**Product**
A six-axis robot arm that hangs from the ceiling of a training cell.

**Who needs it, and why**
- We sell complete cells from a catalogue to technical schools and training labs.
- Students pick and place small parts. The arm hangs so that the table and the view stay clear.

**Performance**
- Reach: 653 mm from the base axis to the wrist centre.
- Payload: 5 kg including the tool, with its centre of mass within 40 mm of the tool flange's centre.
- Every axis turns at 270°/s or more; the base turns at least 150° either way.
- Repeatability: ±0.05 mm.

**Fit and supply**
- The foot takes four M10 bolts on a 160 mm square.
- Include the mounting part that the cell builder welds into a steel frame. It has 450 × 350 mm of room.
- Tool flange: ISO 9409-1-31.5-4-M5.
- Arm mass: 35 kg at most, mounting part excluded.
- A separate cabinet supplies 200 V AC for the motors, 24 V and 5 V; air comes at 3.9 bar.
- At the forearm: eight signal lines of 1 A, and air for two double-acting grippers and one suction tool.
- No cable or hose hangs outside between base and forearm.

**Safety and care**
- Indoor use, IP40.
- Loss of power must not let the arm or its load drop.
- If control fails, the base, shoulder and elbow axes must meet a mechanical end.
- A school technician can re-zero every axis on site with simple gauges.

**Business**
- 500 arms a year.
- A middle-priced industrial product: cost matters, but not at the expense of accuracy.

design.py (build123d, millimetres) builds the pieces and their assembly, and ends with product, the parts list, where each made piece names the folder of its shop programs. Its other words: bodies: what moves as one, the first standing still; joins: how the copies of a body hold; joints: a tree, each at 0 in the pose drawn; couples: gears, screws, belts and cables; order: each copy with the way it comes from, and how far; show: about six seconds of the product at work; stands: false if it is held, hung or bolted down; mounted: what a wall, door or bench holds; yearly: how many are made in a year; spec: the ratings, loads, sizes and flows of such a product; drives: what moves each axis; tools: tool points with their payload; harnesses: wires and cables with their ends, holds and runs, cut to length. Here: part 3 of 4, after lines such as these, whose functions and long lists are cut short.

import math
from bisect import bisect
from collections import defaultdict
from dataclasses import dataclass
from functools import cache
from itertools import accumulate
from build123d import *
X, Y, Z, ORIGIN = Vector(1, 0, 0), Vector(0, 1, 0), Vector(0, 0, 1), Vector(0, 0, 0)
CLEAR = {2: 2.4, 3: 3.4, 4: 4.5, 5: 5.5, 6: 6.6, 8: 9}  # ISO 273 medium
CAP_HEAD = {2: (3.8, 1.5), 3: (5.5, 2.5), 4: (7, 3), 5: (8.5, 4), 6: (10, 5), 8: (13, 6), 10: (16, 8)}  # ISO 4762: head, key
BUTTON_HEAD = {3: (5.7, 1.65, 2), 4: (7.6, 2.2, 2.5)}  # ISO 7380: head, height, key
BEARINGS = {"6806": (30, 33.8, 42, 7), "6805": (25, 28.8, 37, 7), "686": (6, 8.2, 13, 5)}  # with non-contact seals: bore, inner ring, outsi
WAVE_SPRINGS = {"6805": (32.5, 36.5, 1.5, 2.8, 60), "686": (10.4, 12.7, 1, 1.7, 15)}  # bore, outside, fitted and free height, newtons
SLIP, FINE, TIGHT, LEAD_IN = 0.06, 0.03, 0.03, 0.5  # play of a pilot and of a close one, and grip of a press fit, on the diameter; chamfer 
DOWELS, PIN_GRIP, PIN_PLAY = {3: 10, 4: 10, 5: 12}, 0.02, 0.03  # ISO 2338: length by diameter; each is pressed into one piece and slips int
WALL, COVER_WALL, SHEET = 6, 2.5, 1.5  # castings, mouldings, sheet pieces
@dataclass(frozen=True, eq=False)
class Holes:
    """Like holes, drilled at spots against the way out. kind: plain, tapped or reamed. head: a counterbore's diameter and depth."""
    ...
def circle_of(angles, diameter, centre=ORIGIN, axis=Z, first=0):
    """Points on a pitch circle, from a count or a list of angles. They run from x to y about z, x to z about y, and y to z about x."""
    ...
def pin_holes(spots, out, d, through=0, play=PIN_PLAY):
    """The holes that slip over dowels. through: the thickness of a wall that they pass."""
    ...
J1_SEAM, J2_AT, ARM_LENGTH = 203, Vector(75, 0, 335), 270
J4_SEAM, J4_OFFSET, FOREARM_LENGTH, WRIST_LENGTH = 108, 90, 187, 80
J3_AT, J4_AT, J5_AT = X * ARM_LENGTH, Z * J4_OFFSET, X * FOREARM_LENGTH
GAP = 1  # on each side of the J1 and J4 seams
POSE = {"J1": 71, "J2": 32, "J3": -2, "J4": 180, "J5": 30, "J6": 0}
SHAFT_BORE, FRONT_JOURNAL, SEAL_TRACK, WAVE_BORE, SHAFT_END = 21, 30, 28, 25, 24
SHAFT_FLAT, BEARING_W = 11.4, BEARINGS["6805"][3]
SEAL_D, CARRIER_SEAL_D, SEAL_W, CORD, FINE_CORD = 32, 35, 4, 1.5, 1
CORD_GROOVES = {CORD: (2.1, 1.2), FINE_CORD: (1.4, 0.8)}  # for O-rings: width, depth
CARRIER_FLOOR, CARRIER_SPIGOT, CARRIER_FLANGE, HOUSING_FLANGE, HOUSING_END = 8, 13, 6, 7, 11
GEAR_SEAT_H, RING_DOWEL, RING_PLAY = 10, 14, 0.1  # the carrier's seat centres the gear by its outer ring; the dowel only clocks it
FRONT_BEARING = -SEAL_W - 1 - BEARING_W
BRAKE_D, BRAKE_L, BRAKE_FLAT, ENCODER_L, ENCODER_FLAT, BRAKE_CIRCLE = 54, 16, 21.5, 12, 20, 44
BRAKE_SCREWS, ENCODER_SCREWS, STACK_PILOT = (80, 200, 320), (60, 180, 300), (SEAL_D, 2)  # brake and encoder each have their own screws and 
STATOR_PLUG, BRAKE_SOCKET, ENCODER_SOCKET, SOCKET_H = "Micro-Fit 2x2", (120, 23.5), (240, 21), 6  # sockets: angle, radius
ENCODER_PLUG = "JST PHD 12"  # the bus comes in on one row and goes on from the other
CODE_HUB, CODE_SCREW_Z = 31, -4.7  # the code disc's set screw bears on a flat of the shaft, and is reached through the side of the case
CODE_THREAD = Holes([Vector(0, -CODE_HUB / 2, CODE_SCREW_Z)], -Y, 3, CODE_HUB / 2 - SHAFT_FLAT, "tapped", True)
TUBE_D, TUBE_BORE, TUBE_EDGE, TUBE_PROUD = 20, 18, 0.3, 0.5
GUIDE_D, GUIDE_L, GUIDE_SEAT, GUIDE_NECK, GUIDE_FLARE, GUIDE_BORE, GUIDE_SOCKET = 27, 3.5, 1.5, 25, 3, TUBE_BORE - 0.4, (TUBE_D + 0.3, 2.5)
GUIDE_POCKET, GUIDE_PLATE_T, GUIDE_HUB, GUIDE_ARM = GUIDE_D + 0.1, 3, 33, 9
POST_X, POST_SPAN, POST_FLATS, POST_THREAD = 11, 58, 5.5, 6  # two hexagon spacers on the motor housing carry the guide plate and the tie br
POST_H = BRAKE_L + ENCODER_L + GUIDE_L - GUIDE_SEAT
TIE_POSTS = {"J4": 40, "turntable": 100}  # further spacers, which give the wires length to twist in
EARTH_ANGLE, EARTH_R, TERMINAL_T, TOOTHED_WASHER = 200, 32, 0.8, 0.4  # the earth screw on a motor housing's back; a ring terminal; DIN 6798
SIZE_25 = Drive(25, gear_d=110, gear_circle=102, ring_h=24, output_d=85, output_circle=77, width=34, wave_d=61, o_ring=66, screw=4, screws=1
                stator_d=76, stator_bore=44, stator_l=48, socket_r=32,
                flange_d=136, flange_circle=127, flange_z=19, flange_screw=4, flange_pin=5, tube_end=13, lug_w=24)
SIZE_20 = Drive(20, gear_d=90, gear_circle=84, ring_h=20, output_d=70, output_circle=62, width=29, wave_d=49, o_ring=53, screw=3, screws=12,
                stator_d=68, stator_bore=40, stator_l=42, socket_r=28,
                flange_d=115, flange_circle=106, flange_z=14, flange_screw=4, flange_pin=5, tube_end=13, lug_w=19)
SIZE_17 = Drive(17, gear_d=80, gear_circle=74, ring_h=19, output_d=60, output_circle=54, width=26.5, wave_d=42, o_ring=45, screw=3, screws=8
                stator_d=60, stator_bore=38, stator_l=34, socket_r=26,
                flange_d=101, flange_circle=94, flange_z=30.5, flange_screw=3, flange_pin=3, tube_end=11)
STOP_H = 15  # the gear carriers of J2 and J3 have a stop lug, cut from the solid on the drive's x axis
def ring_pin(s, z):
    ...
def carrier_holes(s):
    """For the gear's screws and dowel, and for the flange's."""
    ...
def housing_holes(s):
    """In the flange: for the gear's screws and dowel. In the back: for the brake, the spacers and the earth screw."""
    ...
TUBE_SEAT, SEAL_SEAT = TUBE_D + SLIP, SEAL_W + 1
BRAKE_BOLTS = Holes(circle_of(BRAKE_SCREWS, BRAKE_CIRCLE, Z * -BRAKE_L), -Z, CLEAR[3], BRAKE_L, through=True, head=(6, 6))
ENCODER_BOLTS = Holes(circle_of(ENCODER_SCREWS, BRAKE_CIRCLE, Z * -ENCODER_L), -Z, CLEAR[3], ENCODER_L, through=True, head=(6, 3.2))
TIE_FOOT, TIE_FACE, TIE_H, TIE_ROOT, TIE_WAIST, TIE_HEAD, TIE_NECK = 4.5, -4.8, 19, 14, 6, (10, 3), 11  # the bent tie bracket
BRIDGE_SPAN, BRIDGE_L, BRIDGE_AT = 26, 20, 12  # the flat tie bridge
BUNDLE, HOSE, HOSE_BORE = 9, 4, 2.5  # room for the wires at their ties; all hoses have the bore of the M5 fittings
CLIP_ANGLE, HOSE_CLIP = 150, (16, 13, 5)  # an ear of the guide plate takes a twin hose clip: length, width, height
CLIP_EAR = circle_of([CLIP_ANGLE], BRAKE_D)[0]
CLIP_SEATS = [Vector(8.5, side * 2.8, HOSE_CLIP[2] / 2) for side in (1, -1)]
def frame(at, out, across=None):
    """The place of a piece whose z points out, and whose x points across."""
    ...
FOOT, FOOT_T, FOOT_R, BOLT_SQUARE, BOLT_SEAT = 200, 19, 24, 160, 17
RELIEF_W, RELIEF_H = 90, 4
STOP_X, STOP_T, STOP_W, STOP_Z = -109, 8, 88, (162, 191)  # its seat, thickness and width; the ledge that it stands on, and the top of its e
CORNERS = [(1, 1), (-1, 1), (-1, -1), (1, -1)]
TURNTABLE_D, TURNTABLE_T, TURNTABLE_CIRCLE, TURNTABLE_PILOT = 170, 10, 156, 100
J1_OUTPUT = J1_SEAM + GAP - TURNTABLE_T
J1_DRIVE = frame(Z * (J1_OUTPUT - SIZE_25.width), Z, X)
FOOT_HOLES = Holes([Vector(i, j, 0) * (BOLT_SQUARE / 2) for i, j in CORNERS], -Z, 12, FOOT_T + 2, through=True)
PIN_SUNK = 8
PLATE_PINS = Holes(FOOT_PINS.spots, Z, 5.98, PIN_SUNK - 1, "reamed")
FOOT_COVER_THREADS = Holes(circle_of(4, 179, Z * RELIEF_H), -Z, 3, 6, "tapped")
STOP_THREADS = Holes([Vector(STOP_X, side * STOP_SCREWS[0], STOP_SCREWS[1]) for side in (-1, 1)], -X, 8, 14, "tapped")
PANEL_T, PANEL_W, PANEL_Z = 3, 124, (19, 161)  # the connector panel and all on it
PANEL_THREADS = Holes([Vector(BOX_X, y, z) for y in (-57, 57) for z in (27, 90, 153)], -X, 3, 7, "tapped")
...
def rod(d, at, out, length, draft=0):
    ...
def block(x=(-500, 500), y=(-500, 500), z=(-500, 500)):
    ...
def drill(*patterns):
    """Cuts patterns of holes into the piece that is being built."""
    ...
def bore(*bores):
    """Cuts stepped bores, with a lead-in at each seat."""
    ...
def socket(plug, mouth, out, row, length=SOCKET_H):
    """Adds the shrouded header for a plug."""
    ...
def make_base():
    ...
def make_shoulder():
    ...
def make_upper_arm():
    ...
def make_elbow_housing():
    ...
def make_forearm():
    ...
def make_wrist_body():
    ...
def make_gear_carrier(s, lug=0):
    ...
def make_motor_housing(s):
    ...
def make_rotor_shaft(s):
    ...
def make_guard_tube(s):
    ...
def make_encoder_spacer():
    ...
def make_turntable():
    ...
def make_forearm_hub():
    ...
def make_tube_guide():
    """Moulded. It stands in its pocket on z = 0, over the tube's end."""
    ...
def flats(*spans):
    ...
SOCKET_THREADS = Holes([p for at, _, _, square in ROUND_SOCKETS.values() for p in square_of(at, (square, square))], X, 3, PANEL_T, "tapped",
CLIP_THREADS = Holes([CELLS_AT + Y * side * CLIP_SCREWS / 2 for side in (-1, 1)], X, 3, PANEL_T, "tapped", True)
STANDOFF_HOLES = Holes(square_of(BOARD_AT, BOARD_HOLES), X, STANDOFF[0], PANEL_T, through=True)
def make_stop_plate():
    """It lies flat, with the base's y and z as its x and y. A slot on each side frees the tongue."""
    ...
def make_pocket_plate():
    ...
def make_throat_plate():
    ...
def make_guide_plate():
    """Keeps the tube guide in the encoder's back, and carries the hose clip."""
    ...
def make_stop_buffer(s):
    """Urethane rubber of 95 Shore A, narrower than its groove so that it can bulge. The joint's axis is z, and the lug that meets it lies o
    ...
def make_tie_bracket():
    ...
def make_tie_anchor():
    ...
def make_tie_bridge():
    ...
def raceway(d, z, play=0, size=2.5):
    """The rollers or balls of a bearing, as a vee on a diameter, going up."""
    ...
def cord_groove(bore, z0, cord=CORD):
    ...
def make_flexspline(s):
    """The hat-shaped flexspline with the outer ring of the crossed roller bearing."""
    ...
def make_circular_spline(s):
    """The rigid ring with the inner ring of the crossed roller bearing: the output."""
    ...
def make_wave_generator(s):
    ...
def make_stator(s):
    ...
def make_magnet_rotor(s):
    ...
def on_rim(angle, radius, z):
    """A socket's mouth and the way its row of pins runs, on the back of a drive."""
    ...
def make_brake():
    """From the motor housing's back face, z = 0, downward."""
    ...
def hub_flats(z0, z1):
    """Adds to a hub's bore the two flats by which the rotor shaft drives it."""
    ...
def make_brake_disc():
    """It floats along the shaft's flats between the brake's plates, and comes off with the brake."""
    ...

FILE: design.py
@cache
def make_encoder():
    mouth, row = on_rim(*ENCODER_SOCKET, -ENCODER_L - SOCKET_H)
    pilot, high, pocket = STACK_PILOT[0] - FINE, STACK_PILOT[1], GUIDE_SEAT - ENCODER_L
    with BuildPart() as part:
        revolve(half([(29, high), (pilot, high, LEAD_IN), (pilot, 0), (BRAKE_D, 0), (BRAKE_D, -ENCODER_L, LEAD_IN), (GUIDE_POCKET, -ENCODER_L), (GUIDE_POCKET, pocket),
                      (SHAFT_END + 1, pocket), (SHAFT_END + 1, -9), (37, -9), (37, -1.5), (29, -1.5)]), Axis.Z)
        add([Rot(0, 0, a) * block(x=(ENCODER_FLAT, 50)) for a in (0, BRAKE_SOCKET[0])], mode=Mode.SUBTRACT)
        drill(ENCODER_BOLTS, Holes([Vector(0, -BRAKE_D / 2, CODE_SCREW_Z)], -Y, CLEAR[4], 9, through=True))
        socket(ENCODER_PLUG, mouth, -Z, row)
    return part.part


@cache
def make_code_disc():
    with BuildPart() as part:
        revolve(half([(SHAFT_END, -2), (CODE_HUB, -2), (CODE_HUB, -7), (36, -7), (36, -8.5), (SHAFT_END, -8.5)]), Axis.Z)
        hub_flats(-8.5, -2)
        drill(CODE_THREAD)
    return part.part


J5_GEAR_THREADS = Holes(circle_of(J5_SCREWS, J5_GEAR_CIRCLE, Z * J5_BACK, first=22.5), Z, 3, 8, "tapped")
J5_OUTPUT_THREADS = Holes(circle_of(J5_SCREWS, J5_OUTPUT_CIRCLE, Z * J5_OUTPUT), -Z, 3, 7.5, "tapped")
J5_OUTPUT_PIN = pin_holes(circle_of([J5_PIN_ANGLE], J5_OUTPUT_CIRCLE, Z * J5_OUTPUT), -Z, 3)
J6_GEAR_BOLTS = Holes(circle_of([a - 90 for a in CAP_ANGLES], J6_GEAR_CIRCLE, Z * J6_GEAR_X[1]), Z, CLEAR[3], J6_GEAR_X[1] - J6_GEAR_X[0], through=True, head=(6, 3.5))
J6_OUTPUT_THREADS = Holes(circle_of(FLANGE_ANGLES, 30, Z * J6_OUTPUT_X), Z, 3, 8, "tapped", True)
WRIST_GEARS = {  # half sections of the two size 14 units, z from the wrist centre
    "J5 flexspline": [(J5_WAVE_D, J5_BACK), (J5_GEAR_D, J5_BACK, LEAD_IN), (J5_GEAR_D, J5_RING, LEAD_IN), (J5_OUTPUT_D + 0.1, J5_RING), *raceway(J5_OUTPUT_D, 28, 0.1),
                      (J5_OUTPUT_D + 0.1, J5_BACK - 3), (J5_WAVE_D + 1, J5_BACK - 3), (J5_WAVE_D + 1, J5_OUTPUT + 1), (J5_WAVE_D, J5_OUTPUT + 1)],
    "J5 circular spline": [(J5_WAVE_D + 1.1, J5_OUTPUT), (J5_OUTPUT_D, J5_OUTPUT, LEAD_IN), *raceway(J5_OUTPUT_D, 28), (J5_OUTPUT_D, J5_BACK - 3.5),
                           (J5_WAVE_D + 4, J5_BACK - 3.5), (J5_WAVE_D + 4, J5_RING + 2), (J5_WAVE_D + 1.1, J5_RING)],
    "J5 wave generator": [(PRESS_BORE, J5_SHAFT_END), (14, J5_SHAFT_END), (14, J5_OUTPUT + 1), (J5_WAVE_D - 0.1, J5_OUTPUT + 1), (J5_WAVE_D - 0.1, J5_RING), (8, J5_RING),
                          (8, J5_BEARINGS[0]), (PRESS_BORE, J5_BEARINGS[0])],
    "J6 gear housing": [(36.1, J6_GEAR_X[0]), (J6_GEAR_D, J6_GEAR_X[0], LEAD_IN), (J6_GEAR_D, J6_GEAR_X[1], LEAD_IN), (J6_OUTPUT_D + 0.1, J6_GEAR_X[1]),
                        *raceway(J6_OUTPUT_D, 65, 0.1)[::-1], (J6_OUTPUT_D + 0.1, 47), (36.1, 46)],
    "J6 flexspline": [(0, 62.5), (35, 62.5), (35, J6_WAVE[0]), (36, J6_WAVE[0]), (36, 62), (J6_OUTPUT_D, 62), *raceway(J6_OUTPUT_D, 65), (J6_OUTPUT_D, J6_OUTPUT_X),
                      (18, J6_OUTPUT_X), (18, J6_OUTPUT_X - 2.5), (0, J6_OUTPUT_X - 2.5)],
    "J6 wave generator": [(SLIP_BORE, J6_WAVE[0]), (34.9, J6_WAVE[0]), (34.9, 46), (14, 46), (14, J6_WAVE[1]), (SLIP_BORE, J6_WAVE[1])],
}
WRIST_GEAR_HOLES = {"J5 flexspline": [J5_GEAR_THREADS], "J5 circular spline": [J5_OUTPUT_THREADS, J5_OUTPUT_PIN], "J6 gear housing": [J6_GEAR_BOLTS],
                    "J6 flexspline": [J6_OUTPUT_THREADS]}
WRIST_GEAR_GROOVES = {"J5 flexspline": (WRIST_O_RINGS["J5"], J5_BACK - CORD_GROOVES[FINE_CORD][1], FINE_CORD), "J5 circular spline": (WRIST_O_RINGS["J5"], J5_OUTPUT, FINE_CORD),
                      "J6 gear housing": (WRIST_O_RINGS["J6"], J6_GEAR_X[0], FINE_CORD)}  # for O-rings: bore, lower side, cord


def make_wrist_gear_part(name):
    with BuildPart() as part:
        revolve(half(WRIST_GEARS[name]), Axis.Z)
        drill(*WRIST_GEAR_HOLES.get(name, []))
        if name in WRIST_GEAR_GROOVES:
            revolve(cord_groove(*WRIST_GEAR_GROOVES[name]), Axis.Z, mode=Mode.SUBTRACT)
        if name == "J6 wave generator":  # a D-shaped bore, so that no pressing force goes through the unit
            add(block(x=(SPINDLE_FLAT + 0.015, 4), y=(-2, 2), z=(WAVE_FLAT[0] + 0.5, J6_WAVE[1])))
    return part.part


SERVO_THREADS = Holes(circle_of(4, SERVO_CIRCLE, first=45), Z, 3, 6.5, "tapped")


def make_servo(joint):
    """Stator, brake and, outermost, the round encoder. The shaft points along +z from the front face."""
    length = SERVO_L[joint]
    with BuildPart() as part:
        with BuildSketch() as outline:
            Rectangle(SERVO_W, SERVO_W)
            chamfer(outline.vertices(), 3)
        extrude(amount=17 - length)
        revolve(half([(0, -length), (36, -length, 2), (36, -50), (SERVO_PILOT, -50), (SERVO_PILOT, 2.5, LEAD_IN), (0, 2.5)]), Axis.Z)
        revolve(half([(0, -61), (SPINDLE + 0.1, -61), (SPINDLE + 0.1, -40.1), (19, -40.1), (19, -9.9), (SPINDLE_COLLAR + 0.1, -9.9),
                      (SPINDLE_COLLAR + 0.1, 3), (0, 3)]), Axis.Z, mode=Mode.SUBTRACT)
        drill(SERVO_THREADS)
        for by, z in zip(SERVO_PLUGS, SERVO_SOCKETS):
            socket(by, Vector(0, -SERVO_W / 2 - SOCKET_H, z), -Y, X)
    return part.part


@cache
def make_servo_rotor():
    shoulder, end = (z - SIDE_Y for z in PULLEY_FLAT)
    with BuildPart() as part:
        revolve(half([(0, -60), (SPINDLE, -60), (SPINDLE, -40), (18, -40), (18, -10), (SPINDLE_COLLAR, -10), (SPINDLE_COLLAR, shoulder), (SPINDLE, shoulder),
                      (SPINDLE, end, 0.4), (0, end)]), Axis.Z)
        flats((shoulder, end))
        drill(SERVO_END_THREAD)
    return part.part


@cache
def make_mitre_gear():
    """The apex of the pitch cone is the origin, and a tooth lies toward +x."""
    m, r = MITRE_MODULE, MITRE_MODULE * MITRE_TEETH / 2
    cone, along, up = r * math.sqrt(2), Vector(1, 0, 1).normalized(), Vector(1, 0, -1).normalized()
    small, involute, pressure = 1 - MITRE_FACE / cone, lambda a: math.tan(a) - a, math.radians(20)
    flank = []
    for h in (-1.4 * m, -0.8 * m, -0.4 * m, 0, 0.5 * m, m):
        angle = (math.pi * m / 2 - MITRE_BACKLASH) / (2 * cone) + involute(pressure) - involute(math.acos(min(cone * math.cos(pressure) / (cone + h), 1)))
        flank.append(along * cone + up * h + Y * ((cone + h) * angle))
    tooth = flank + [Vector(p.X, -p.Y, p.Z) for p in flank[::-1]]
    root, heel = along * cone - up * (1.25 * m), 2 * r - MITRE_HUB / 2
    with BuildPart() as part:
        revolve(half([(SLIP_BORE, root.Z * small), (2 * root.X * small, root.Z * small), (2 * root.X, root.Z), (MITRE_HUB, heel), (MITRE_HUB, MITRE_BACK - 0.5),
                      (8, MITRE_BACK - 0.5), (8, MITRE_BACK), (SLIP_BORE, MITRE_BACK)]), Axis.Z)
        with PolarLocations(0, MITRE_TEETH):
            add(Solid.make_loft([Wire.make_polygon([p * f for p in tooth]) for f in (small, 1)], ruled=True))
        drill(MITRE_THREAD)
    return part.part


def make_belt(joint):
    with BuildPart() as part:  # its teeth are left off
        with BuildSketch(), Locations((BELT_SPAN[joint] / 2, 0)):
            SlotCenterToCenter(BELT_SPAN[joint], PULLEY_D + 2 * BELT_T)
            SlotCenterToCenter(BELT_SPAN[joint], PULLEY_D, mode=Mode.SUBTRACT)
        extrude(amount=BELT_W / 2, both=True)
    return part.part


@cache
def make_inner_ring(name):
    d, shoulder, _, width = BEARINGS[name]
    with BuildPart() as part:
        revolve(half([(d, 0), (shoulder, 0), *raceway(shoulder, width / 2, 0, -0.5), (shoulder, width), (d, width)]), Axis.Z)
    return part.part


@cache
def make_outer_ring(name):
    _, shoulder, outside, width = BEARINGS[name]
    with BuildPart() as part:
        revolve(half([(shoulder + 0.1, 0), (outside, 0, 0.3), (outside, width, 0.3), (shoulder + 0.1, width), *raceway(shoulder, width / 2, 0.1, -0.5)[::-1]]), Axis.Z)
    return part.part


@cache
def make_lip_seal(d, seat=SEAL_D):
    outside, case = seat + 2 * TIGHT, min((seat - d) / 4, 2)
    with BuildPart() as part:
        revolve(half([(d + 1.5, 0), (outside, 0), (outside, SEAL_W, 0.3), (seat - case, SEAL_W), (seat - case, 1.2), (d + 3, 1.2), (d + 2, 3.4), (d, 3.4), (d, 2.6)]), Axis.Z)
    return part.part


@cache
def make_o_ring(d, cord=CORD):
    with BuildPart() as part:
        Torus((d + cord) / 2, cord / 2)
    return part.part


def key_socket(across, z, depth):
    add(Solid.extrude(Face(Wire.make_polygon(circle_of(6, across / math.cos(math.pi / 6), Z * z))), -Z * depth), mode=Mode.SUBTRACT)


@cache
def make_cap_screw(d, length):
    head, key = CAP_HEAD[d]
    with BuildPart() as part:
        revolve(half([(0, -length), (d, -length, min(0.12 * d, 0.6)), (d, 0), (head, 0), (head, d, 0.1 * d), (0, d)]), Axis.Z)
        key_socket(key, d, 0.55 * d)
    return part.part


@cache
def make_earth_screw(d, length):
    """A cap screw with a captive toothed washer, which stands on z = 0."""
    with BuildPart() as part:
        with Locations((0, 0, TOOTHED_WASHER)):
            add(make_cap_screw(d, length))
        Cylinder(d, TOOTHED_WASHER, align=(Align.CENTER, Align.CENTER, Align.MIN))
    return part.part


@cache
def make_button_screw(d, length):
    head, high, key = BUTTON_HEAD[d]
    with BuildPart() as part:
        with BuildSketch(Plane.XZ):
            with BuildLine():
                Polyline((key * 0.65, high), (0, high), (0, -length), (d / 2 - 0.35, -length), (d / 2, 0.35 - length), (d / 2, 0), (head / 2, 0), (head / 2, 0.25))
                RadiusArc((key * 0.65, high), (head / 2, 0.25), d)
            make_face()
        revolve(axis=Axis.Z)
        key_socket(key, high, 0.6 * high)
    return part.part


@cache
def make_pulley_screw():
    """A button screw with a captive wide washer, which stands on z = 0."""
    with BuildPart() as part:
        with Locations((0, 0, END_WASHER[1])):
            add(make_button_screw(3, 6))
        Cylinder(END_WASHER[0] / 2, END_WASHER[1], align=(Align.CENTER, Align.CENTER, Align.MIN))
    return part.part


@cache
def make_set_screw(d, length):
    with BuildPart() as part:
        revolve(half([(0, -length), (d, -length, 0.12 * d), (d, 0), (0, 0)]), Axis.Z)
        key_socket(d / 2, 0, 0.39 * length)
    return part.part


@cache
def make_nut(d, across, high):
    with BuildPart() as part:
        with BuildSketch():
            RegularPolygon(across / 2, 6, major_radius=False)
            Circle(d / 2, mode=Mode.SUBTRACT)
        extrude(amount=high)
    return part.part


@cache
def make_sleeve(d, outside, high):
    """A washer, a standoff, or the room that a wave spring fills."""
    with BuildPart() as part:
        revolve(half(ring(d, outside, 0, high)), Axis.Z)
    return part.part


def post_thread(length):
    return Holes([Z * length], Z, 3, POST_THREAD + 1, "tapped")


@cache
def make_hexagon_spacer(length):
    with BuildPart() as part:
        with BuildSketch():
            RegularPolygon(POST_FLATS / 2, 6, major_radius=False)
        extrude(amount=length)
        revolve(half([(0, -POST_THREAD), (3, -POST_THREAD, 0.35), (3, 0), (0, 0)]), Axis.Z)
        drill(post_thread(length))
    return part.part


@cache
def make_dowel(d, length):
    with BuildPart() as part:
        revolve(half([(0, 0), (d, 0, 0.1 * d), (d, length, 0.1 * d), (0, length)]), Axis.Z)
    return part.part


def make_diamond_pin():
    """Its upper half is relieved along x, toward the round pin, so that the two need not be spaced exactly."""
    with BuildPart() as part:
        add(make_dowel(6, 2 * PIN_SUNK))
        with BuildSketch(Plane.XY.offset(PIN_SUNK)):
            Circle(5)
            Polygon((2.2, 0), (0, 4.4), (-2.2, 0), (0, -4.4), align=None, mode=Mode.SUBTRACT)
        extrude(amount=PIN_SUNK, mode=Mode.SUBTRACT)
    return part.part


@cache
def make_fitting(hose, length):
    """A straight push-in fitting with an M5 thread."""
    with BuildPart() as part:
        revolve(half([(2.5, -3.5), (5, -3.5, 0.4), (5, 0), (hose + 5, 0), (hose + 5, length - 3, 0.5), (hose + 2, length - 3), (hose + 2, length - 1.5), (hose + 5, length - 1.5),
                      (hose + 5, length), (hose, length), (hose, 3), (2.5, 3)]), Axis.Z)
        key_socket(2.5, 3, 3)
    return part.part


@cache
def make_air_inlet(hose):
    """A bulkhead push-in union; z = 0 is the panel's outer face."""
    with BuildPart() as part:
        with BuildSketch():
            RegularPolygon(8.5, 6, major_radius=False)
        extrude(amount=4)
        revolve(half([(0, -16), (10, -16), (10, -12), (12, -12), (12, 12, 1), (0, 12)]), Axis.Z)
        add([rod(hose, ORIGIN, Z, 20), rod(HOSE, ORIGIN, -Z, 20)], mode=Mode.SUBTRACT)
    return part.part


@cache
def make_hose_union():
    """It lies along x, on z = 0, beside its mounting hole."""
    with BuildPart() as part:
        with BuildSketch():
            SlotCenterPoint((0, UNION_AT.Y / 2), (0, 0), 7)
            Circle(CLEAR[3] / 2, mode=Mode.SUBTRACT)
        extrude(amount=UNION_FOOT)
        add(rod(UNION_D, UNION_AT - X * (UNION_L / 2), X, UNION_L))
        add([spun([(0, 0), (HOSE_BORE, 0), (HOSE_BORE, 2), (HOSE, 2), (HOSE, UNION_L), (0, UNION_L)], UNION_AT, out) for out in (X, -X)], mode=Mode.SUBTRACT)
    return part.part


@cache
def make_hose_clip():
    """It stands on z = 0 with its screw hole on the axis; the hoses snap in from its end."""
    length, width, high = HOSE_CLIP
    with BuildPart() as part:
        with BuildSketch():
            with Locations(((length - GUIDE_ARM) / 2, 0)):
                RectangleRounded(length, width, 1.5)
            Circle(CLEAR[3] / 2, mode=Mode.SUBTRACT)
            with Locations(*[(p.X, p.Y) for p in CLIP_SEATS]):
                Circle(HOSE / 2, mode=Mode.SUBTRACT)
                Rectangle(HOSE, 0.7 * HOSE, align=(Align.MIN, Align.CENTER), mode=Mode.SUBTRACT)
        extrude(amount=high)
    return part.part


def make_round_socket(name):
    """A flanged receptacle; z = 0 is the panel's outer face, and its solder cups are at z = -12."""
    _, shell, flange, square = ROUND_SOCKETS[name]
    with BuildPart() as part:
        with BuildSketch():
            RectangleRounded(flange, flange, 4)
            with GridLocations(square, square, 2, 2):
                Circle(CLEAR[3] / 2, mode=Mode.SUBTRACT)
        extrude(amount=3)
        revolve(half([(0, -12), (shell, -12, 1), (shell, 18, 0.5), (shell - 4, 18), (shell - 4, 6), (0, 6)]), Axis.Z)
        add([rod(1, Vector(u, v, 6), Z, 7) for u, v in contacts(CONTACTS[name], 3.6)])
        add(block(x=(-1, 1), y=(shell / 2 - 3.2, shell / 2 - 1), z=(5, 17)))  # the key
    return part.part


CONTACTS = {"Motor connector": 43, "User connector": 19, "Tool connector": 12}


def contacts(count, pitch):
    """The contacts of a round connector, row by row."""
    grid = [(pitch * (i + j / 2), pitch * j * math.sqrt(3) / 2) for i in range(-6, 7) for j in range(-6, 7)]
    nearest = sorted(grid, key=lambda p: (round(math.hypot(*p), 3), math.atan2(p[1], p[0])))[:count]
    return sorted(nearest, key=lambda p: (-p[1], p[0]))


def make_tool_connector():
    with BuildPart() as part:
        with BuildSketch():
            RegularPolygon(7, 6, major_radius=False)
        extrude(amount=3)
        revolve(half([(0, -17), (10, -17), (10, -10), (12, -10), (12, 9, 0.5), (9, 9), (9, 4), (0, 4)]), Axis.Z)
    return part.part


@cache
def make_solenoid_valve():
    """It hangs from the manifold's underside, z = 0."""
    with BuildPart() as part:
        Box(*VALVE_SIZE, align=(Align.CENTER, Align.CENTER, Align.MAX))
        drill(Holes([Y * VALVE_SCREWS, -Y * VALVE_SCREWS], Z, CLEAR[2], VALVE_SIZE[2], through=True), Holes([Y * y for y in (-VENT_Y, -PORT_Y, 0, PORT_Y, VENT_Y)], Z, 2, 3))
        socket("JST ZH 3", Vector(0, VALVE_SOCKET, -VALVE_SIZE[2] - 3), -Z, Y, 3)
    return part.part


def make_suction_cup():
    length = CUP_END - STEM_END
    with BuildPart() as part:
        revolve(half([(5, 8), (9, 8), (9, length - 5), (15, length), (13.5, length), (6.5, length - 4), (6.5, 10.5), (5, 10.5)]), Axis.Z)
    return part.part


def make_cup_nipple():
    with BuildPart() as part:
        with BuildSketch():
            RegularPolygon(5, 6, major_radius=False)
        extrude(amount=8)
        revolve(half([(0, -4.5), (5, -4.5, 0.4), (5, 10.5), (6.5, 10.5), (6.5, 13, 0.8), (0, 13)]), Axis.Z)
        Cylinder(1.25, 40, mode=Mode.SUBTRACT)
    return part.part


@cache
def make_lithium_cell():
    with BuildPart() as part:
        revolve(half([(0, -CELL_L / 2), (CELL_D, -CELL_L / 2, 0.5), (CELL_D, CELL_L / 2, 0.5), (0, CELL_L / 2)]), Axis.Z)
    return part.part

def make_cell_clip():
    """Holds three cells that lie along x; it stands on z = 0."""
    with BuildPart() as part:
        with BuildSketch(Plane.YZ):
            Rectangle(3 * CELL_PITCH + 2, CELL_UP + 3, align=(Align.CENTER, Align.MIN))
            with Locations((0, CELL_UP)), GridLocations(CELL_PITCH, 0, 3, 1):
                Circle(CELL_D / 2, mode=Mode.SUBTRACT)
        extrude(amount=9, both=True)
        with BuildSketch():
            SlotCenterToCenter(CLIP_SCREWS, 9)
            with GridLocations(CLIP_SCREWS, 0, 2, 1):
                Circle(CLEAR[3] / 2, mode=Mode.SUBTRACT)
        extrude(amount=3)
    return part.part


# ================================================================ where each copy sits, in the order of assembly

# The screws of gears, links and the J1 stop are class 12.9, drawn to 2.7 kN (M3), 4.5 kN (M4) and 15 kN (M8), which the T6 aluminium bears.
# All but those of covers and earths get thread locker, which is not listed as a join
CEILING = (Pos(J2_AT) * Rot(0, POSE["J2"], 0) * Pos(J3_AT) * Rot(0, POSE["J3"] - 90, 0) * Pos(J4_AT + X * J4_SEAM + J5_AT)).position.Z + CUP_END  # the cup is at z = 0
BASE = frame(Z * CEILING, -Z, -Y)
SHOULDER = BASE * Rot(0, 0, POSE["J1"])
ARM = SHOULDER * Pos(J2_AT) * Rot(0, POSE["J2"], 0)
ELBOW_LINK = ARM * Pos(J3_AT) * Rot(0, POSE["J3"] - 90, 0)
FORE = ELBOW_LINK * Pos(J4_AT + X * J4_SEAM) * Rot(POSE["J4"], 0, 0)
WRIST = FORE * Pos(J5_AT) * Rot(0, POSE["J5"], 0)
J6_AXIS = WRIST * frame(ORIGIN, X, Z)
FLANGE = J6_AXIS * Rot(0, 0, POSE["J6"])
J5_SIDE, J6_SIDE = FORE * frame(J5_AT, -Y), FORE * frame(J5_AT, Y)
J5_INPUT, J6_INPUT = J5_SIDE * Rot(0, 0, 90), WRIST * frame(ORIGIN, X, Y)
J6_CROSS = WRIST * frame(ORIGIN, Y) * Rot(0, 0, 3.5 * 360 / MITRE_TEETH)  # a gap of this mitre gear meets a tooth of the other
CARTRIDGES = {"J1": (SIZE_25, BASE * J1_DRIVE), "J2": (SIZE_25, SHOULDER * J2_DRIVE), "J3": (SIZE_20, ELBOW_LINK * J3_DRIVE), "J4": (SIZE_17, ELBOW_LINK * J4_DRIVE)}
SERVOS = {joint: FORE * frame(at, MOTOR_OUT[joint]) for joint, at in MOTOR_AT.items()}

PLACES, BODIES, JOINS, TIES, CLIPS, EARTHS = defaultdict(list), defaultdict(list), [], {}, {}, {}


def point(place, p=ORIGIN):
    return [round(v, 4) for v in (place * Pos(p)).position]


def way(place, v=Z):
    return [round(c, 6) for c in (place * Pos(v)).position - place.position]


def copy_of(piece, link, place):
    PLACES[piece].append(place)
    BODIES[link].append(name := f"{piece}-{len(PLACES[piece])}")
    return name


class Bench:
    """The steps of one sub-assembly. Unless a way is given, a copy comes in from its own +z."""

    def __init__(self, name):
        self.name, self.steps = name, []

    def together(self, parts, come=None, travel=150):
        names = [copy_of(*part) for part in parts]
        self.steps.append({"put": names, **({"from": come or way(parts[0][2]), "travel": travel} if self.steps else {})})
        return names

    def put(self, piece, link, place, come=None, travel=150, **joins):
        name = self.together([(piece, link, place)], come, travel)[0]
        JOINS.extend([name, other, how] for how, other in joins.items())
        return name

    def each(self, piece, link, place, holes, lift=0, out=None, travel=60):
        """A screw, pin or plug in each hole of a pattern, lifted off the face by what it clamps."""
        out = out or holes.out
        return self.together([(piece, link, place * frame(p + out * lift, out)) for p in holes.spots], travel=travel)

    def bearing(self, size, housing, shaft, place, come=None, on=None):
        """The inner ring is pressed on the copy on. Gives the outer ring."""
        outer, inner = self.together([(f"Bearing {size} outer ring", housing, place), (f"Bearing {size} inner ring", shaft, place)], come)
        pressed((inner, on))
        return outer

    def dowels(self, link, place, seats, into, sunk=None):
        d = round(seats.d)
        pressed(*((pin, into) for pin in self.each(f"Dowel {d}x{DOWELS[d]}", link, place, seats, -(sunk or DOWELS[d] / 2))))

    def o_ring(self, link, place, bore, z0, cord=CORD, come=None):
        self.put(f"O-ring {bore}", link, place * Pos(0, 0, z0 + CORD_GROOVES[cord][1] / 2), come)

    def spindle(self, piece, link, turns, place, bearings, housing, sealed=True):
        """Fits a wrist shaft into its housing. Each bearing is pressed by its inner ring, with the shaft's far end on the press's table."""
        spring, shaft_group = bearings[1] - WAVE_SPRINGS["686"][2], Bench(f"{piece} with its bearing")
        if sealed:
            self.put(f"Lip seal {SPINDLE}", link, place * frame(Z * (spring - SEAL_SEAT + SEAL_W), -Z), way(place), press=housing)
        self.put("Wave spring 686", link, place * Pos(0, 0, spring))
        shaft = shaft_group.put(piece, turns, place)
        shaft_group.bearing("686", link, turns, place * Pos(0, 0, bearings[1]), way(place, -Z), shaft)
        self.mount(shaft_group, way(place))
        JOINS.append([self.bearing("686", link, turns, place * Pos(0, 0, bearings[0]), way(place, -Z), shaft), housing, "glue"])
        return shaft

    def set_screw(self, link, place, thread, travel=20):
        """Through a hub onto the flat of its shaft."""
        self.put("Set screw M3x5", link, place * frame(Vector(SPINDLE_FLAT + 5, 0, thread.spots[0].Z), X), travel=travel)

    def mount(self, group, come, travel=200):
        self.steps += [{"group": group.name, "steps": group.steps}, {"put": ["@" + group.name], "from": come, "travel": travel}]

    def tie_bracket(self, name, link, place):
        TIES[name] = self.put("Tie bracket", link, place), place * tie_place(TIE_H)

    def earth_screw(self, link, place, thread, lead, name=None):
        """lead: the way that the wire leaves its ring terminal."""
        EARTHS[name or link] = *self.each("Earth screw M3x6", link, place, thread, TERMINAL_T), place, thread, lead


def tie_place(height):
    """The middle of the bundle that is tied to a tongue of this height."""
    return Pos(TIE_FACE - BUNDLE / 2, 0, height - (TIE_NECK + TIE_HEAD[1]) / 2)


def pressed(*pairs):
    JOINS.extend([a, b, "press"] for a, b in pairs)


def fit_drive(bench, joint, link, turns, output):
    """Builds a cartridge and bolts it into its link. output is the place of the face that it turns."""
    (s, at), rotor, b, r = CARTRIDGES[joint], f"{joint} rotor", Bench(f"{joint} drive"), Bench(f"{joint} rotor")
    behind, (_, _, flange_bolts, flange_seats), (gear_threads, _, _, post_threads, *earth) = way(at, -Z), carrier_holes(s), housing_holes(s)
    housing = b.put(f"Motor housing {s.size}", link, at)
    b.put("Wave spring 6805", link, at * Pos(0, 0, s.floor - BEARING_W - WAVE_SPRINGS["6805"][2]))
    b.put(f"{joint} stator", link, at, glue=housing)
    shaft = r.put(f"Rotor shaft {s.size}", rotor, at)
    r.put(f"{joint} magnet rotor", rotor, at, behind, glue=shaft)
    r.bearing("6805", link, rotor, at * Pos(0, 0, s.floor - BEARING_W), behind, shaft)
    front = r.bearing("6806", link, rotor, at * Pos(0, 0, FRONT_BEARING), on=shaft)
    b.mount(r, way(at))
    # The carrier's spigot is tight in the housing, as a motor's end shield is.
    # The front bearing's bond cures once the gear is on and the rotor has been turned, so that the wave generator centres it.
    carrier = b.put(f"Gear carrier {s.size}" + " with lug" * (joint == "J2"), link, at, glue=front, press=housing)
    b.put(f"Dowel 3x{RING_DOWEL}", link, at * Pos(*ring_pin(s, -(CARRIER_FLOOR + RING_DOWEL) / 2)), travel=60, press=carrier)
    b.dowels(link, at, flange_seats, carrier, DOWELS[s.flange_pin])
    b.put(f"Lip seal {SEAL_TRACK}", link, at * Pos(0, 0, -SEAL_W - LEAD_IN), press=carrier)
    b.o_ring(link, at, s.o_ring, 0)
    # The wave generator is pressed on first, against the shaft's far end, and the greased gear is turned over it; here one step
    gear = b.together([(f"{joint} flexspline", link, at), (f"{joint} circular spline", turns, output * Pos(0, 0, -s.width)), (f"{joint} wave generator", rotor, at)])
    pressed((gear[2], shaft))
    b.each(f"Cap screw M{s.screw}x{40 if s is SIZE_25 else 35}", link, at, gear_threads, CARRIER_FLOOR + s.ring_h)
    back, encoder = at * Pos(0, 0, s.back), at * Pos(0, 0, s.back - BRAKE_L)
    if joint == "J1":
        b.put("Encoder spacer", link, back, behind)
    else:
        b.together([("Brake", link, back), ("Brake disc", rotor, back)], behind)
    b.each("Cap screw M3x16", link, back, BRAKE_BOLTS, -BRAKE_BOLTS.head[1])
    b.together([("Encoder", link, encoder), ("Code disc", rotor, encoder)], behind)
    b.each("Cap screw M3x16", link, encoder, ENCODER_BOLTS, -ENCODER_BOLTS.head[1])
    b.put("Set screw M3x4", rotor, encoder * frame(Vector(0, -SHAFT_FLAT - 4, CODE_SCREW_Z), -Y), travel=50)
    for thread in earth:
        b.earth_screw(link, at, thread, *circle_of([EARTH_ANGLE - 90], 2))
    b.each(f"Hexagon spacer {POST_H:g}", link, at, post_threads)
    b.put("Tube guide", link, at * frame(Z * (s.tail + GUIDE_SEAT), -Z))
    b.put("Guide plate", link, at * frame(Z * (s.back - POST_H), -Z))
    lift = POST_H + GUIDE_PLATE_T
    if joint != "J3":  # the hoses run free from the upper arm to the clip on J4
        clip = at * frame(CLIP_EAR + Z * (s.back - lift), -Z, CLIP_EAR)
        CLIPS[joint] = b.put("Hose clip", link, clip), clip
        b.put("Cap screw M3x8", link, clip * Pos(0, 0, HOSE_CLIP[2]), travel=60)
    if joint in TIE_POSTS:
        b.each(f"Hexagon spacer {TIE_POSTS[joint]:g}", link, at, post_threads, lift)
        lift += TIE_POSTS[joint]
    b.tie_bracket(joint, link, at * frame(Vector(POST_X, 0, s.back - lift), -Z, X))
    b.each("Cap screw M3x6" if joint in TIE_POSTS else "Cap screw M3x10", link, at, post_threads, lift + SHEET)
    bench.mount(b, way(at), 250)
    bench.each(f"Cap screw M{s.flange_screw}x{4 * s.flange_screw}", link, at, flange_bolts)
    bench.o_ring(turns, output, s.o_ring, -CORD_GROOVES[CORD][1])


def output_seal(bench, link, output, seat):
    bench.put("Lip seal 24", link, output * frame(Z * SEAL_SEAT, -Z), press=seat)


def guard_tube(bench, s, link, output, seat, come=None):
    bench.put(f"Guard tube {s.size}", link, output * Pos(0, 0, s.tube_end + TUBE_PROUD - s.tube_l), come, 200, glue=seat)
    bench.put("Tube guide", link, output * Pos(0, 0, s.tube_end - GUIDE_SEAT), glue=seat)


line = Bench("robot")

# Base, J1 and shoulder
line.put("Base", "base", BASE)
face = SHOULDER * Pos(0, 0, J1_OUTPUT)
fit_drive(line, "J1", "base", "shoulder", face)
group = Bench("turntable")
output_seal(group, "shoulder", face, group.put("Turntable", "shoulder", face))
for seat in TURNTABLE_PINS:
    group.dowels("shoulder", face, seat, "Turntable-1")
line.mount(group, way(face))
line.each("Cap screw M4x20", "shoulder", face, TURNTABLE_BOLTS)
guard_tube(line, SIZE_25, "shoulder", face, "Turntable-1")
line.each(f"Hexagon spacer {TIE_POSTS['turntable']}", "shoulder", face, TURNTABLE_TIE)
line.tie_bracket("turntable", "shoulder", face * Pos(POST_X, 0, TURNTABLE_T + 3 + TIE_POSTS["turntable"]))
line.each("Cap screw M3x6", "shoulder", face, TURNTABLE_TIE, TIE_POSTS["turntable"] + SHEET)
line.put("Shoulder", "shoulder", SHOULDER)
line.each("Cap screw M6x20", "shoulder", SHOULDER, SHOULDER_THREADS, TURNTABLE_RIM.depth, travel=230)
line.put("Pocket plate", "shoulder", SHOULDER * frame(POCKET_AT, POCKET_OUT, POCKET_OUT.cross(Z)))
line.each("Cap screw M6x12", "shoulder", SHOULDER, POCKET_THREADS, SHEET)
line.put("Stop plate", "base", BASE * frame(X * STOP_X, -X, -Y))
line.each("Cap screw M8x20", "base", BASE, STOP_THREADS, STOP_T)

# J2, upper arm, J3, elbow and J4
faces = [ARM * frame(at + Y * OUTPUT_Y, Y) for at, _, _ in ARM_HUBS]
fit_drive(line, "J2", "shoulder", "upper arm", faces[0])
group = Bench("upper arm")
group.put("Upper arm", "upper arm", ARM)
for face, seat in zip(faces, ARM_PINS):
    output_seal(group, "upper arm", face, "Upper arm-1")
    group.dowels("upper arm", ARM, seat, "Upper arm-1")
for at, s, _ in ARM_HUBS:
    for angle, y, up in zip(LUG_SWING[s], (GROOVE_Y - BUFFER_T, GROOVE_Y), (Y, -Y)):
        group.put(f"Stop buffer {s.size}", "upper arm", ARM * frame(at + Y * y, up, circle_of([angle], 2, axis=Y)[0]), way(ARM, -Y), 30, glue="Upper arm-1")
for name, x, toward in zip(("arm root", "arm tip"), BRIDGES_X, (-X, X)):
    place = ARM * frame(Vector(x, ARM_RIM, 0), Y, toward)
    TIES[name] = group.put("Tie bridge", "upper arm", place), place * frame(Vector(BRIDGE_AT, 0, SHEET + BUNDLE / 2), X)
group.each("Cap screw M3x6", "upper arm", ARM, BRIDGE_THREADS, SHEET)
group.together([("Hose union", "upper arm", ARM * frame(p, Y, toward)) for p, toward in zip(UNION_THREADS.spots, (-X, X))])
group.each("Cap screw M3x8", "upper arm", ARM, UNION_THREADS, UNION_FOOT)
for name, thread in zip(("arm root", "arm tip"), ARM_EARTHS):
    group.earth_screw("upper arm", ARM, thread, -Z, name)
line.mount(group, way(ARM, Y))
line.each("Cap screw M4x20", "upper arm", ARM, ARM_BOLTS[0], HUB_Y - OUTPUT_Y, Y)
face = FORE * frame(X * (GAP - HUB_L), X)
group = Bench("elbow")
group.put("Elbow housing", "elbow", ELBOW_LINK)
fit_drive(group, "J3", "elbow", "upper arm", faces[1])
fit_drive(group, "J4", "elbow", "forearm", face)
line.mount(group, way(ARM, -Y))
line.each("Cap screw M3x20", "upper arm", ARM, ARM_BOLTS[1], HUB_Y - OUTPUT_Y, Y)
for (_, s, _), output in zip(ARM_HUBS, faces):
    guard_tube(line, s, "upper arm", output, "Upper arm-1")

# Forearm: its bolts are driven through the throat of the fork
group = Bench("forearm hub")
output_seal(group, "forearm", face, group.put("Forearm hub", "forearm", face))
for seat in HUB_PINS:
    group.dowels("forearm", face, seat, "Forearm hub-1")
line.mount(group, way(face))
line.each("Cap screw M3x20", "forearm", face, HUB_BOLTS, -HUB_BOLTS.head[1])
guard_tube(line, SIZE_17, "forearm", face, "Forearm hub-1")
line.put("Forearm", "forearm", FORE, way(FORE, X))
line.each("Cap screw M4x16", "forearm", FORE, FOREARM_BOLTS, FOREARM_BOLTS.depth, X, 250)
place = FORE * frame(Vector(WEB_X, 0, ANCHOR_THREAD.spots[0].Z + ANCHOR_HOLE), X, -Z)
TIES["forearm"] = line.put("Tie anchor", "forearm", place), place * tie_place(ANCHOR_H)
line.steps[-1] = {"put": line.steps[-1]["put"], "path": [way(FORE, X * 20), way(FORE, Y * 70)]}  # through a side window
line.each("Cap screw M4x8", "forearm", FORE, ANCHOR_THREAD, ANCHOR_THREAD.depth + SHEET, X, 250)
line.earth_screw("forearm", FORE, FOREARM_EARTH, -X)
line.put("Throat plate", "forearm", FORE * frame(X * THROAT_X, X))
line.each("Button screw M3x8", "forearm", FORE, THROAT_THREADS, SHEET, travel=130)

# Wrist: J5 from one side, then J6 from the front, then the cross shaft from the other side
group = Bench("wrist body")
group.dowels("wrist", WRIST, WRIST_PIN, group.put("Wrist body", "wrist", WRIST))
line.mount(group, way(FORE, X), 150)
group, hub, inward = Bench("J5 gear"), WRIST * frame(ORIGIN, -Y), way(J5_SIDE, -Z)
shaft = group.spindle("J5 shaft", "forearm", "J5 input", J5_INPUT, J5_BEARINGS, group.put("Input cap", "forearm", J5_SIDE))
group.o_ring("forearm", J5_SIDE, *WRIST_GEAR_GROOVES["J5 flexspline"], inward)
gear = group.together([("J5 flexspline", "forearm", J5_SIDE), ("J5 circular spline", "wrist", hub), ("J5 wave generator", "J5 input", J5_SIDE)], inward)
pressed((gear[2], shaft))
group.each("Cap screw M3x10", "forearm", J5_SIDE, CAP_GEAR_BOLTS, -CAP_GEAR_BOLTS.head[1])
group.o_ring("wrist", hub, *WRIST_GEAR_GROOVES["J5 circular spline"], inward)
line.mount(group, way(J5_SIDE))
line.each("Cap screw M3x10", "forearm", J5_SIDE, INPUT_CAP_BOLTS)
line.each("Cap screw M3x20", "wrist", WRIST, WRIST_BOLTS, WRIST_BOLTS.depth, Y, 80)

group = Bench("J6 shaft")
shaft = group.spindle("J6 shaft", "wrist", "J6 input", J6_INPUT, J6_BEARINGS, group.put("Bearing sleeve", "wrist", J6_INPUT), sealed=False)
group.put("Mitre gear", "J6 input", J6_INPUT, way(J6_INPUT, -Z))
group.set_screw("J6 input", J6_INPUT, MITRE_THREAD)
line.mount(group, way(J6_INPUT))
line.each("Cap screw M3x8", "wrist", J6_INPUT, SLEEVE_BOLTS)
line.o_ring("wrist", J6_AXIS, *WRIST_GEAR_GROOVES["J6 gear housing"])
gear = line.together([("J6 gear housing", "wrist", J6_AXIS), ("J6 flexspline", "flange", FLANGE), ("J6 wave generator", "J6 input", J6_INPUT)])
JOINS.append([gear[2], shaft, "glue"])  # the flat turns it; retaining compound holds it against the gear's end thrust
line.each("Cap screw M3x35", "wrist", J6_AXIS, J6_GEAR_BOLTS, -J6_GEAR_BOLTS.head[1])
line.put("Tool flange", "flange", FLANGE)
line.each("Cap screw M3x10", "flange", FLANGE, FLANGE_BOLTS, -FLANGE_BOLTS.head[1])

group, hub = Bench("cross shaft"), WRIST * frame(ORIGIN, Y)
trunnion = group.put("Trunnion", "wrist", hub)
group.spindle("Cross shaft", "wrist", "J6 cross shaft", J6_CROSS, CROSS_BEARINGS, trunnion)
group.put("Mitre gear", "J6 cross shaft", J6_CROSS, way(hub, -Z))
group.set_screw("J6 cross shaft", J6_CROSS, MITRE_THREAD)
line.o_ring("wrist", hub, WRIST_O_RINGS["trunnion"], TRUNNION_Y - CORD_GROOVES[FINE_CORD][1], FINE_CORD)
line.mount(group, way(hub))
line.each("Cap screw M3x10", "wrist", WRIST, TRUNNION_THREADS, TRUNNION_BOLTS.depth)
line.bearing("6805", "forearm", "wrist", hub * Pos(0, 0, SUPPORT_BEARING), on=trunnion)
line.put("Bearing cap", "forearm", J6_SIDE)
line.each("Cap screw M3x10", "forearm", J6_SIDE, BEARING_CAP_BOLTS)

# Valves
group, under = Bench("valves"), way(FORE, -Z)
group.put("Manifold", "forearm", FORE)
group.each("Blanking plug", "forearm", FORE, GALLERY_PLUG)
group.together([("Solenoid valve", "forearm", FORE * Pos(x, 0, MANIFOLD_BOTTOM)) for x in VALVE_X], under)
group.each("Cap screw M2x20", "forearm", FORE, VALVE_THREADS, VALVE_SIZE[2])
group.each("Air fitting 4", "forearm", FORE, INLETS)
group.each("Tool connector", "forearm", FORE, CONNECTOR_THREAD)
group.together([("Blanking plug", "forearm", FORE * Pos(p)) for p in OUTLETS.spots[:-1]])  # the six switched outlets are plugged
line.mount(group, way(FORE), 60)
line.each("Button screw M3x10", "forearm", FORE, MANIFOLD_BOLTS)

# Connector panel with the encoder batteries
group, outside = Bench("connector panel"), lambda p: BASE * frame(p - X * PANEL_T, -X)
BOARD = BASE * frame(BOARD_AT + X * (STANDOFF[1] - PANEL_T), X)
panel = group.put("Connector panel", "base", BASE)
pressed(*((name, panel) for name in group.each("Standoff", "base", BASE, STANDOFF_HOLES, -PANEL_T)))  # self-clinching
for name, (p, *_) in ROUND_SOCKETS.items():
    group.put(name, "base", outside(p))
group.each("Button screw M3x6", "base", BASE, SOCKET_THREADS, PANEL_T + 3, -X)
for hose, p in AIR_INLETS.items():
    group.put(f"Air inlet {hose}", "base", outside(p))
    group.put("Inlet nut", "base", BASE * frame(p, X))
group.put("Earth screw M4x12", "base", outside(EARTH_AT))
for lift in (0, EARTH_NUT + TERMINAL_T):  # the ring terminal lies between them
    group.put("Earth nut", "base", BASE * frame(EARTH_AT + X * lift, X))
group.put("Battery board", "base", BOARD)
group.each("Cap screw M3x6", "base", BASE, STANDOFF_HOLES, STANDOFF[1] - PANEL_T + BOARD_T)
clip = group.put("Cell clip", "base", BASE * frame(CELLS_AT, X))
group.each("Button screw M3x6", "base", BASE, CLIP_THREADS, 3)
for k in (-1, 0, 1):
    group.put("Lithium cell", "base", BASE * frame(CELLS_AT + Vector(CELL_UP, 0, k * CELL_PITCH), Y), way(BASE, X), 30, snap=clip)
line.mount(group, way(BASE, -X))
line.each("Button screw M3x8", "base", BASE, PANEL_THREADS, PANEL_T)

# Wrist motors and belts, once the harness lies in the forearm
for joint, driven, side in (("J5", "J5 input", J5_INPUT), ("J6", "J6 cross shaft", J6_CROSS)):
    group, at, rotor = Bench(f"{joint} motor"), SERVOS[joint], f"{joint} rotor"
    group.together([(f"{joint} motor", "forearm", at), (f"{joint} motor rotor", rotor, at * Rot(0, 0, 90))])
    group.put("Motor plate", "forearm", at)
    group.each("Button screw M3x8", "forearm", at, SERVO_THREADS, MOTOR_PLATE_T)
    group.put("Motor pulley", rotor, at * frame(Z * (PULLEY_Y - SIDE_Y), Z, Y))
    group.put("Pulley screw", rotor, at * Pos(0, 0, PULLEY_END - PULLEY_WELL[1] - SIDE_Y))
    line.put("Wrist pulley", driven, side * frame(Z * PULLEY_END, -Z), way(at))
    line.put("Pulley screw", driven, side * Pos(0, 0, PULLEY_END - PULLEY_WELL[1]))
    line.mount(group, way(at), 130)
    line.each("Button screw M3x8", "forearm", FORE, MOTOR_THREADS[joint], MOTOR_PLATE_T)
    start = Vector(MOTOR_AT[joint].X, 0, MOTOR_AT[joint].Z)
    belt = FORE * frame(start + MOTOR_OUT[joint] * (PULLEY_Y + PULLEY_L / 2), MOTOR_OUT[joint], J5_AT - start)
    line.put(f"{joint} belt", "forearm", belt)
    line.steps[-1] = {"put": line.steps[-1]["put"], "in_place": "threaded"}  # hooked behind one flange and slipped over the other pulley

# Covers
for piece, link, place, threads, at in (("Shoulder cover", "shoulder", SHOULDER, J2_COVER_THREADS, frame(J2_AT + Y * J2_COVER_Y, -Y)),
                                        ("Elbow cover", "elbow", ELBOW_LINK, J3_COVER_THREADS, frame(Y * J3_COVER_Y, -Y)),
                                        ("Tail cover", "elbow", ELBOW_LINK, TAIL_THREADS, Location()),
                                        ("Arm cover", "upper arm", ARM, ARM_COVER_THREADS, Location()),
                                        ("Right forearm cover", "forearm", FORE, SIDE_COVER_THREADS[0], Location()),
                                        ("Left forearm cover", "forearm", FORE, SIDE_COVER_THREADS[1], Location())):
    line.put(piece, link, place * at, way(place, threads.out), 30)
    line.each("Cover screw M3x8" if threads.d == 3 else "Cover screw M4x10", link, place, threads, COVER_SEAT, travel=50)
line.put("Foot cover", "base", BASE * frame(Z * RELIEF_H, -Z))
line.each("Button screw M3x6", "base", BASE, FOOT_COVER_THREADS, SHEET)

# The plate is welded into the cell's frame and the arm is hoisted up to it; here the plate comes to the arm
group = Bench("ceiling plate")
plate = group.put("Ceiling plate", "base", BASE)
for piece, p in zip(("Dowel 6x16", "Diamond pin"), PLATE_PINS.spots):
    group.put(piece, "base", BASE * frame(p - Z * PIN_SUNK, Z, PLATE_PINS.spots[0] - PLATE_PINS.spots[1]), travel=60, press=plate)
line.mount(group, way(BASE, -Z), 50)

for (i, j), p in zip(CORNERS, FOOT_HOLES.spots):
    for piece, z in (("Washer M10", BOLT_SEAT), ("Cap screw M10x35", BOLT_SEAT + 2)):
        line.steps.append({"put": [copy_of(piece, "base", BASE * Pos(p + Z * z))], "path": [way(BASE, Z * 45), way(BASE, Y * 60 * j)]})

# Tool
group = Bench("suction tool")
tool = group.put("Suction tool", "flange", FLANGE)
pressed((*group.each("Dowel 5x10", "flange", FLANGE, TOOL_PIN, -TOOL_PIN.depth), tool))
group.each("Air fitting 4", "flange", FLANGE, TOOL_PORT, -TOOL_PORT.head[1])
group.together([(piece, "flange", FLANGE * Pos(0, 0, STEM_END)) for piece in ("Cup nipple", "Suction cup")])
line.mount(group, way(FLANGE))
line.each("Cap screw M5x16", "flange", FLANGE, FLANGE_THREADS, TOOL_T)
line.put("Red air fitting", "forearm", FORE * Pos(OUTLETS.spots[-1]))

if __name__ == "__main__":
    assembly = Compound(children=[
        PLACES["Base"][0] * make_base(),  # Base-1
        *[at * make_motor_housing(SIZE_25) for at in PLACES["Motor housing 25"]],  # Motor housing 25
        *[at * make_outer_ring("6805") for at in PLACES["Bearing 6805 outer ring"]],  # Bearing 6805 outer ring
        *[at * make_inner_ring("6805") for at in PLACES["Bearing 6805 inner ring"]],  # Bearing 6805 inner ring
        *[at * make_outer_ring("6806") for at in PLACES["Bearing 6806 outer ring"]],  # Bearing 6806 outer ring
        *[at * make_inner_ring("6806") for at in PLACES["Bearing 6806 inner ring"]],  # Bearing 6806 inner ring
        PLACES["J1 stator"][0] * make_stator(SIZE_25),  # J1 stator-1
        *[at * make_rotor_shaft(SIZE_25) for at in PLACES["Rotor shaft 25"]],  # Rotor shaft 25
        PLACES["J1 magnet rotor"][0] * make_magnet_rotor(SIZE_25),  # J1 magnet rotor-1
        PLACES["Gear carrier 25"][0] * make_gear_carrier(SIZE_25),  # Gear carrier 25-1
        PLACES["Gear carrier 25 with lug"][0] * make_gear_carrier(SIZE_25, STOP_H),  # Gear carrier 25 with lug-1
        *[at * make_sleeve(*WAVE_SPRINGS["6805"][:3]) for at in PLACES["Wave spring 6805"]],  # Wave spring 6805
        *[at * make_dowel(3, 10) for at in PLACES["Dowel 3x10"]],  # Dowel 3x10
        *[at * make_dowel(3, RING_DOWEL) for at in PLACES["Dowel 3x14"]],  # Dowel 3x14
        *[at * make_dowel(4, 10) for at in PLACES["Dowel 4x10"]],  # Dowel 4x10
        *[at * make_dowel(5, 12) for at in PLACES["Dowel 5x12"]],  # Dowel 5x12
        *[at * make_lip_seal(SEAL_TRACK, CARRIER_SEAL_D) for at in PLACES["Lip seal 28"]],  # Lip seal 28
        *[at * make_o_ring(66) for at in PLACES["O-ring 66"]],  # O-ring 66
        PLACES["J1 flexspline"][0] * make_flexspline(SIZE_25),  # J1 flexspline-1
        PLACES["J1 circular spline"][0] * make_circular_spline(SIZE_25),  # J1 circular spline-1
        PLACES["J1 wave generator"][0] * make_wave_generator(SIZE_25),  # J1 wave generator-1
        *[at * make_cap_screw(4, 40) for at in PLACES["Cap screw M4x40"]],  # Cap screw M4x40
        PLACES["Encoder spacer"][0] * make_encoder_spacer(),  # Encoder spacer-1
        *[at * make_encoder() for at in PLACES["Encoder"]],  # Encoder
        *[at * make_code_disc() for at in PLACES["Code disc"]],  # Code disc
        *[at * make_set_screw(3, 4) for at in PLACES["Set screw M3x4"]],  # Set screw M3x4
        *[at * make_tube_guide() for at in PLACES["Tube guide"]],  # Tube guide
        *[at * make_guide_plate() for at in PLACES["Guide plate"]],  # Guide plate
        *[at * make_hose_clip() for at in PLACES["Hose clip"]],  # Hose clip
        *[at * make_tie_bracket() for at in PLACES["Tie bracket"]],  # Tie bracket
        *[at * make_earth_screw(3, 6) for at in PLACES["Earth screw M3x6"]],  # Earth screw M3x6
        *[at * make_cap_screw(3, 16) for at in PLACES["Cap screw M3x16"]],  # Cap screw M3x16
        *[at * make_cap_screw(4, 16) for at in PLACES["Cap screw M4x16"]],  # Cap screw M4x16
        PLACES["Stop plate"][0] * make_stop_plate(),  # Stop plate-1
        *[at * make_cap_screw(8, 20) for at in PLACES["Cap screw M8x20"]],  # Cap screw M8x20
        PLACES["Turntable"][0] * make_turntable(),  # Turntable-1
        *[at * make_lip_seal(24) for at in PLACES["Lip seal 24"]],  # Lip seal 24
        *[at * make_cap_screw(4, 20) for at in PLACES["Cap screw M4x20"]],  # Cap screw M4x20
        *[at * make_guard_tube(SIZE_25) for at in PLACES["Guard tube 25"]],  # Guard tube 25
        *[at * make_hexagon_spacer(30) for at in PLACES["Hexagon spacer 30"]],  # Hexagon spacer 30
        *[at * make_hexagon_spacer(40) for at in PLACES["Hexagon spacer 40"]],  # Hexagon spacer 40
        *[at * make_hexagon_spacer(100) for at in PLACES["Hexagon spacer 100"]],  # Hexagon spacer 100
        *[at * make_cap_screw(3, 6) for at in PLACES["Cap screw M3x6"]],  # Cap screw M3x6
        PLACES["Shoulder"][0] * make_shoulder(),  # Shoulder-1
        *[at * make_cap_screw(6, 20) for at in PLACES["Cap screw M6x20"]],  # Cap screw M6x20
        PLACES["Pocket plate"][0] * make_pocket_plate(),  # Pocket plate-1
        *[at * make_cap_screw(6, 12) for at in PLACES["Cap screw M6x12"]],  # Cap screw M6x12
        PLACES["J2 stator"][0] * make_stator(SIZE_25),  # J2 stator-1
        PLACES["J2 magnet rotor"][0] * make_magnet_rotor(SIZE_25),  # J2 magnet rotor-1
        PLACES["J2 flexspline"][0] * make_flexspline(SIZE_25),  # J2 flexspline-1
        PLACES["J2 circular spline"][0] * make_circular_spline(SIZE_25),  # J2 circular spline-1
        PLACES["J2 wave generator"][0] * make_wave_generator(SIZE_25),  # J2 wave generator-1
        *[at * make_brake() for at in PLACES["Brake"]],  # Brake
        *[at * make_brake_disc() for at in PLACES["Brake disc"]],  # Brake disc
        *[at * make_stop_buffer(SIZE_25) for at in PLACES["Stop buffer 25"]],  # Stop buffer 25
        *[at * make_stop_buffer(SIZE_20) for at in PLACES["Stop buffer 20"]],  # Stop buffer 20
        PLACES["Upper arm"][0] * make_upper_arm(),  # Upper arm-1
        *[at * make_tie_bridge() for at in PLACES["Tie bridge"]],  # Tie bridge
        *[at * make_hose_union() for at in PLACES["Hose union"]],  # Hose union
        PLACES["Elbow housing"][0] * make_elbow_housing(),  # Elbow housing-1
        PLACES["Motor housing 20"][0] * make_motor_housing(SIZE_20),  # Motor housing 20-1
        PLACES["J3 stator"][0] * make_stator(SIZE_20),  # J3 stator-1
        PLACES["Rotor shaft 20"][0] * make_rotor_shaft(SIZE_20),  # Rotor shaft 20-1
        PLACES["J3 magnet rotor"][0] * make_magnet_rotor(SIZE_20),  # J3 magnet rotor-1
        PLACES["Gear carrier 20"][0] * make_gear_carrier(SIZE_20, STOP_H),  # Gear carrier 20-1
        *[at * make_o_ring(53) for at in PLACES["O-ring 53"]],  # O-ring 53
        PLACES["J3 flexspline"][0] * make_flexspline(SIZE_20),  # J3 flexspline-1
        PLACES["J3 circular spline"][0] * make_circular_spline(SIZE_20),  # J3 circular spline-1
        PLACES["J3 wave generator"][0] * make_wave_generator(SIZE_20),  # J3 wave generator-1
        PLACES["Motor housing 17"][0] * make_motor_housing(SIZE_17),  # Motor housing 17-1
        PLACES["J4 stator"][0] * make_stator(SIZE_17),  # J4 stator-1
        PLACES["Rotor shaft 17"][0] * make_rotor_shaft(SIZE_17),  # Rotor shaft 17-1
        PLACES["J4 magnet rotor"][0] * make_magnet_rotor(SIZE_17),  # J4 magnet rotor-1
        PLACES["Gear carrier 17"][0] * make_gear_carrier(SIZE_17),  # Gear carrier 17-1
        *[at * make_o_ring(45) for at in PLACES["O-ring 45"]],  # O-ring 45
        PLACES["J4 flexspline"][0] * make_flexspline(SIZE_17),  # J4 flexspline-1
        PLACES["J4 circular spline"][0] * make_circular_spline(SIZE_17),  # J4 circular spline-1
        PLACES["J4 wave generator"][0] * make_wave_generator(SIZE_17),  # J4 wave generator-1
        *[at * make_cap_screw(3, 12) for at in PLACES["Cap screw M3x12"]],  # Cap screw M3x12
        *[at * make_cap_screw(3, 20) for at in PLACES["Cap screw M3x20"]],  # Cap screw M3x20
        PLACES["Guard tube 20"][0] * make_guard_tube(SIZE_20),  # Guard tube 20-1
        PLACES["Forearm hub"][0] * make_forearm_hub(),  # Forearm hub-1
        PLACES["Guard tube 17"][0] * make_guard_tube(SIZE_17),  # Guard tube 17-1
        PLACES["Forearm"][0] * make_forearm(),  # Forearm-1
        PLACES["Tie anchor"][0] * make_tie_anchor(),  # Tie anchor-1
        PLACES["Cap screw M4x8"][0] * make_cap_screw(4, 8),  # Cap screw M4x8-1
        PLACES["Throat plate"][0] * make_throat_plate(),  # Throat plate-1
        *[at * make_button_screw(3, 8) for at in PLACES["Button screw M3x8"]],  # Button screw M3x8
        PLACES["Wrist body"][0] * make_wrist_body(),  # Wrist body-1
        PLACES["J5 circular spline"][0] * make_wrist_gear_part("J5 circular spline"),  # J5 circular spline-1
        PLACES["J5 flexspline"][0] * make_wrist_gear_part("J5 flexspline"),  # J5 flexspline-1
        PLACES["J5 wave generator"][0] * make_wrist_gear_part("J5 wave generator"),  # J5 wave generator-1
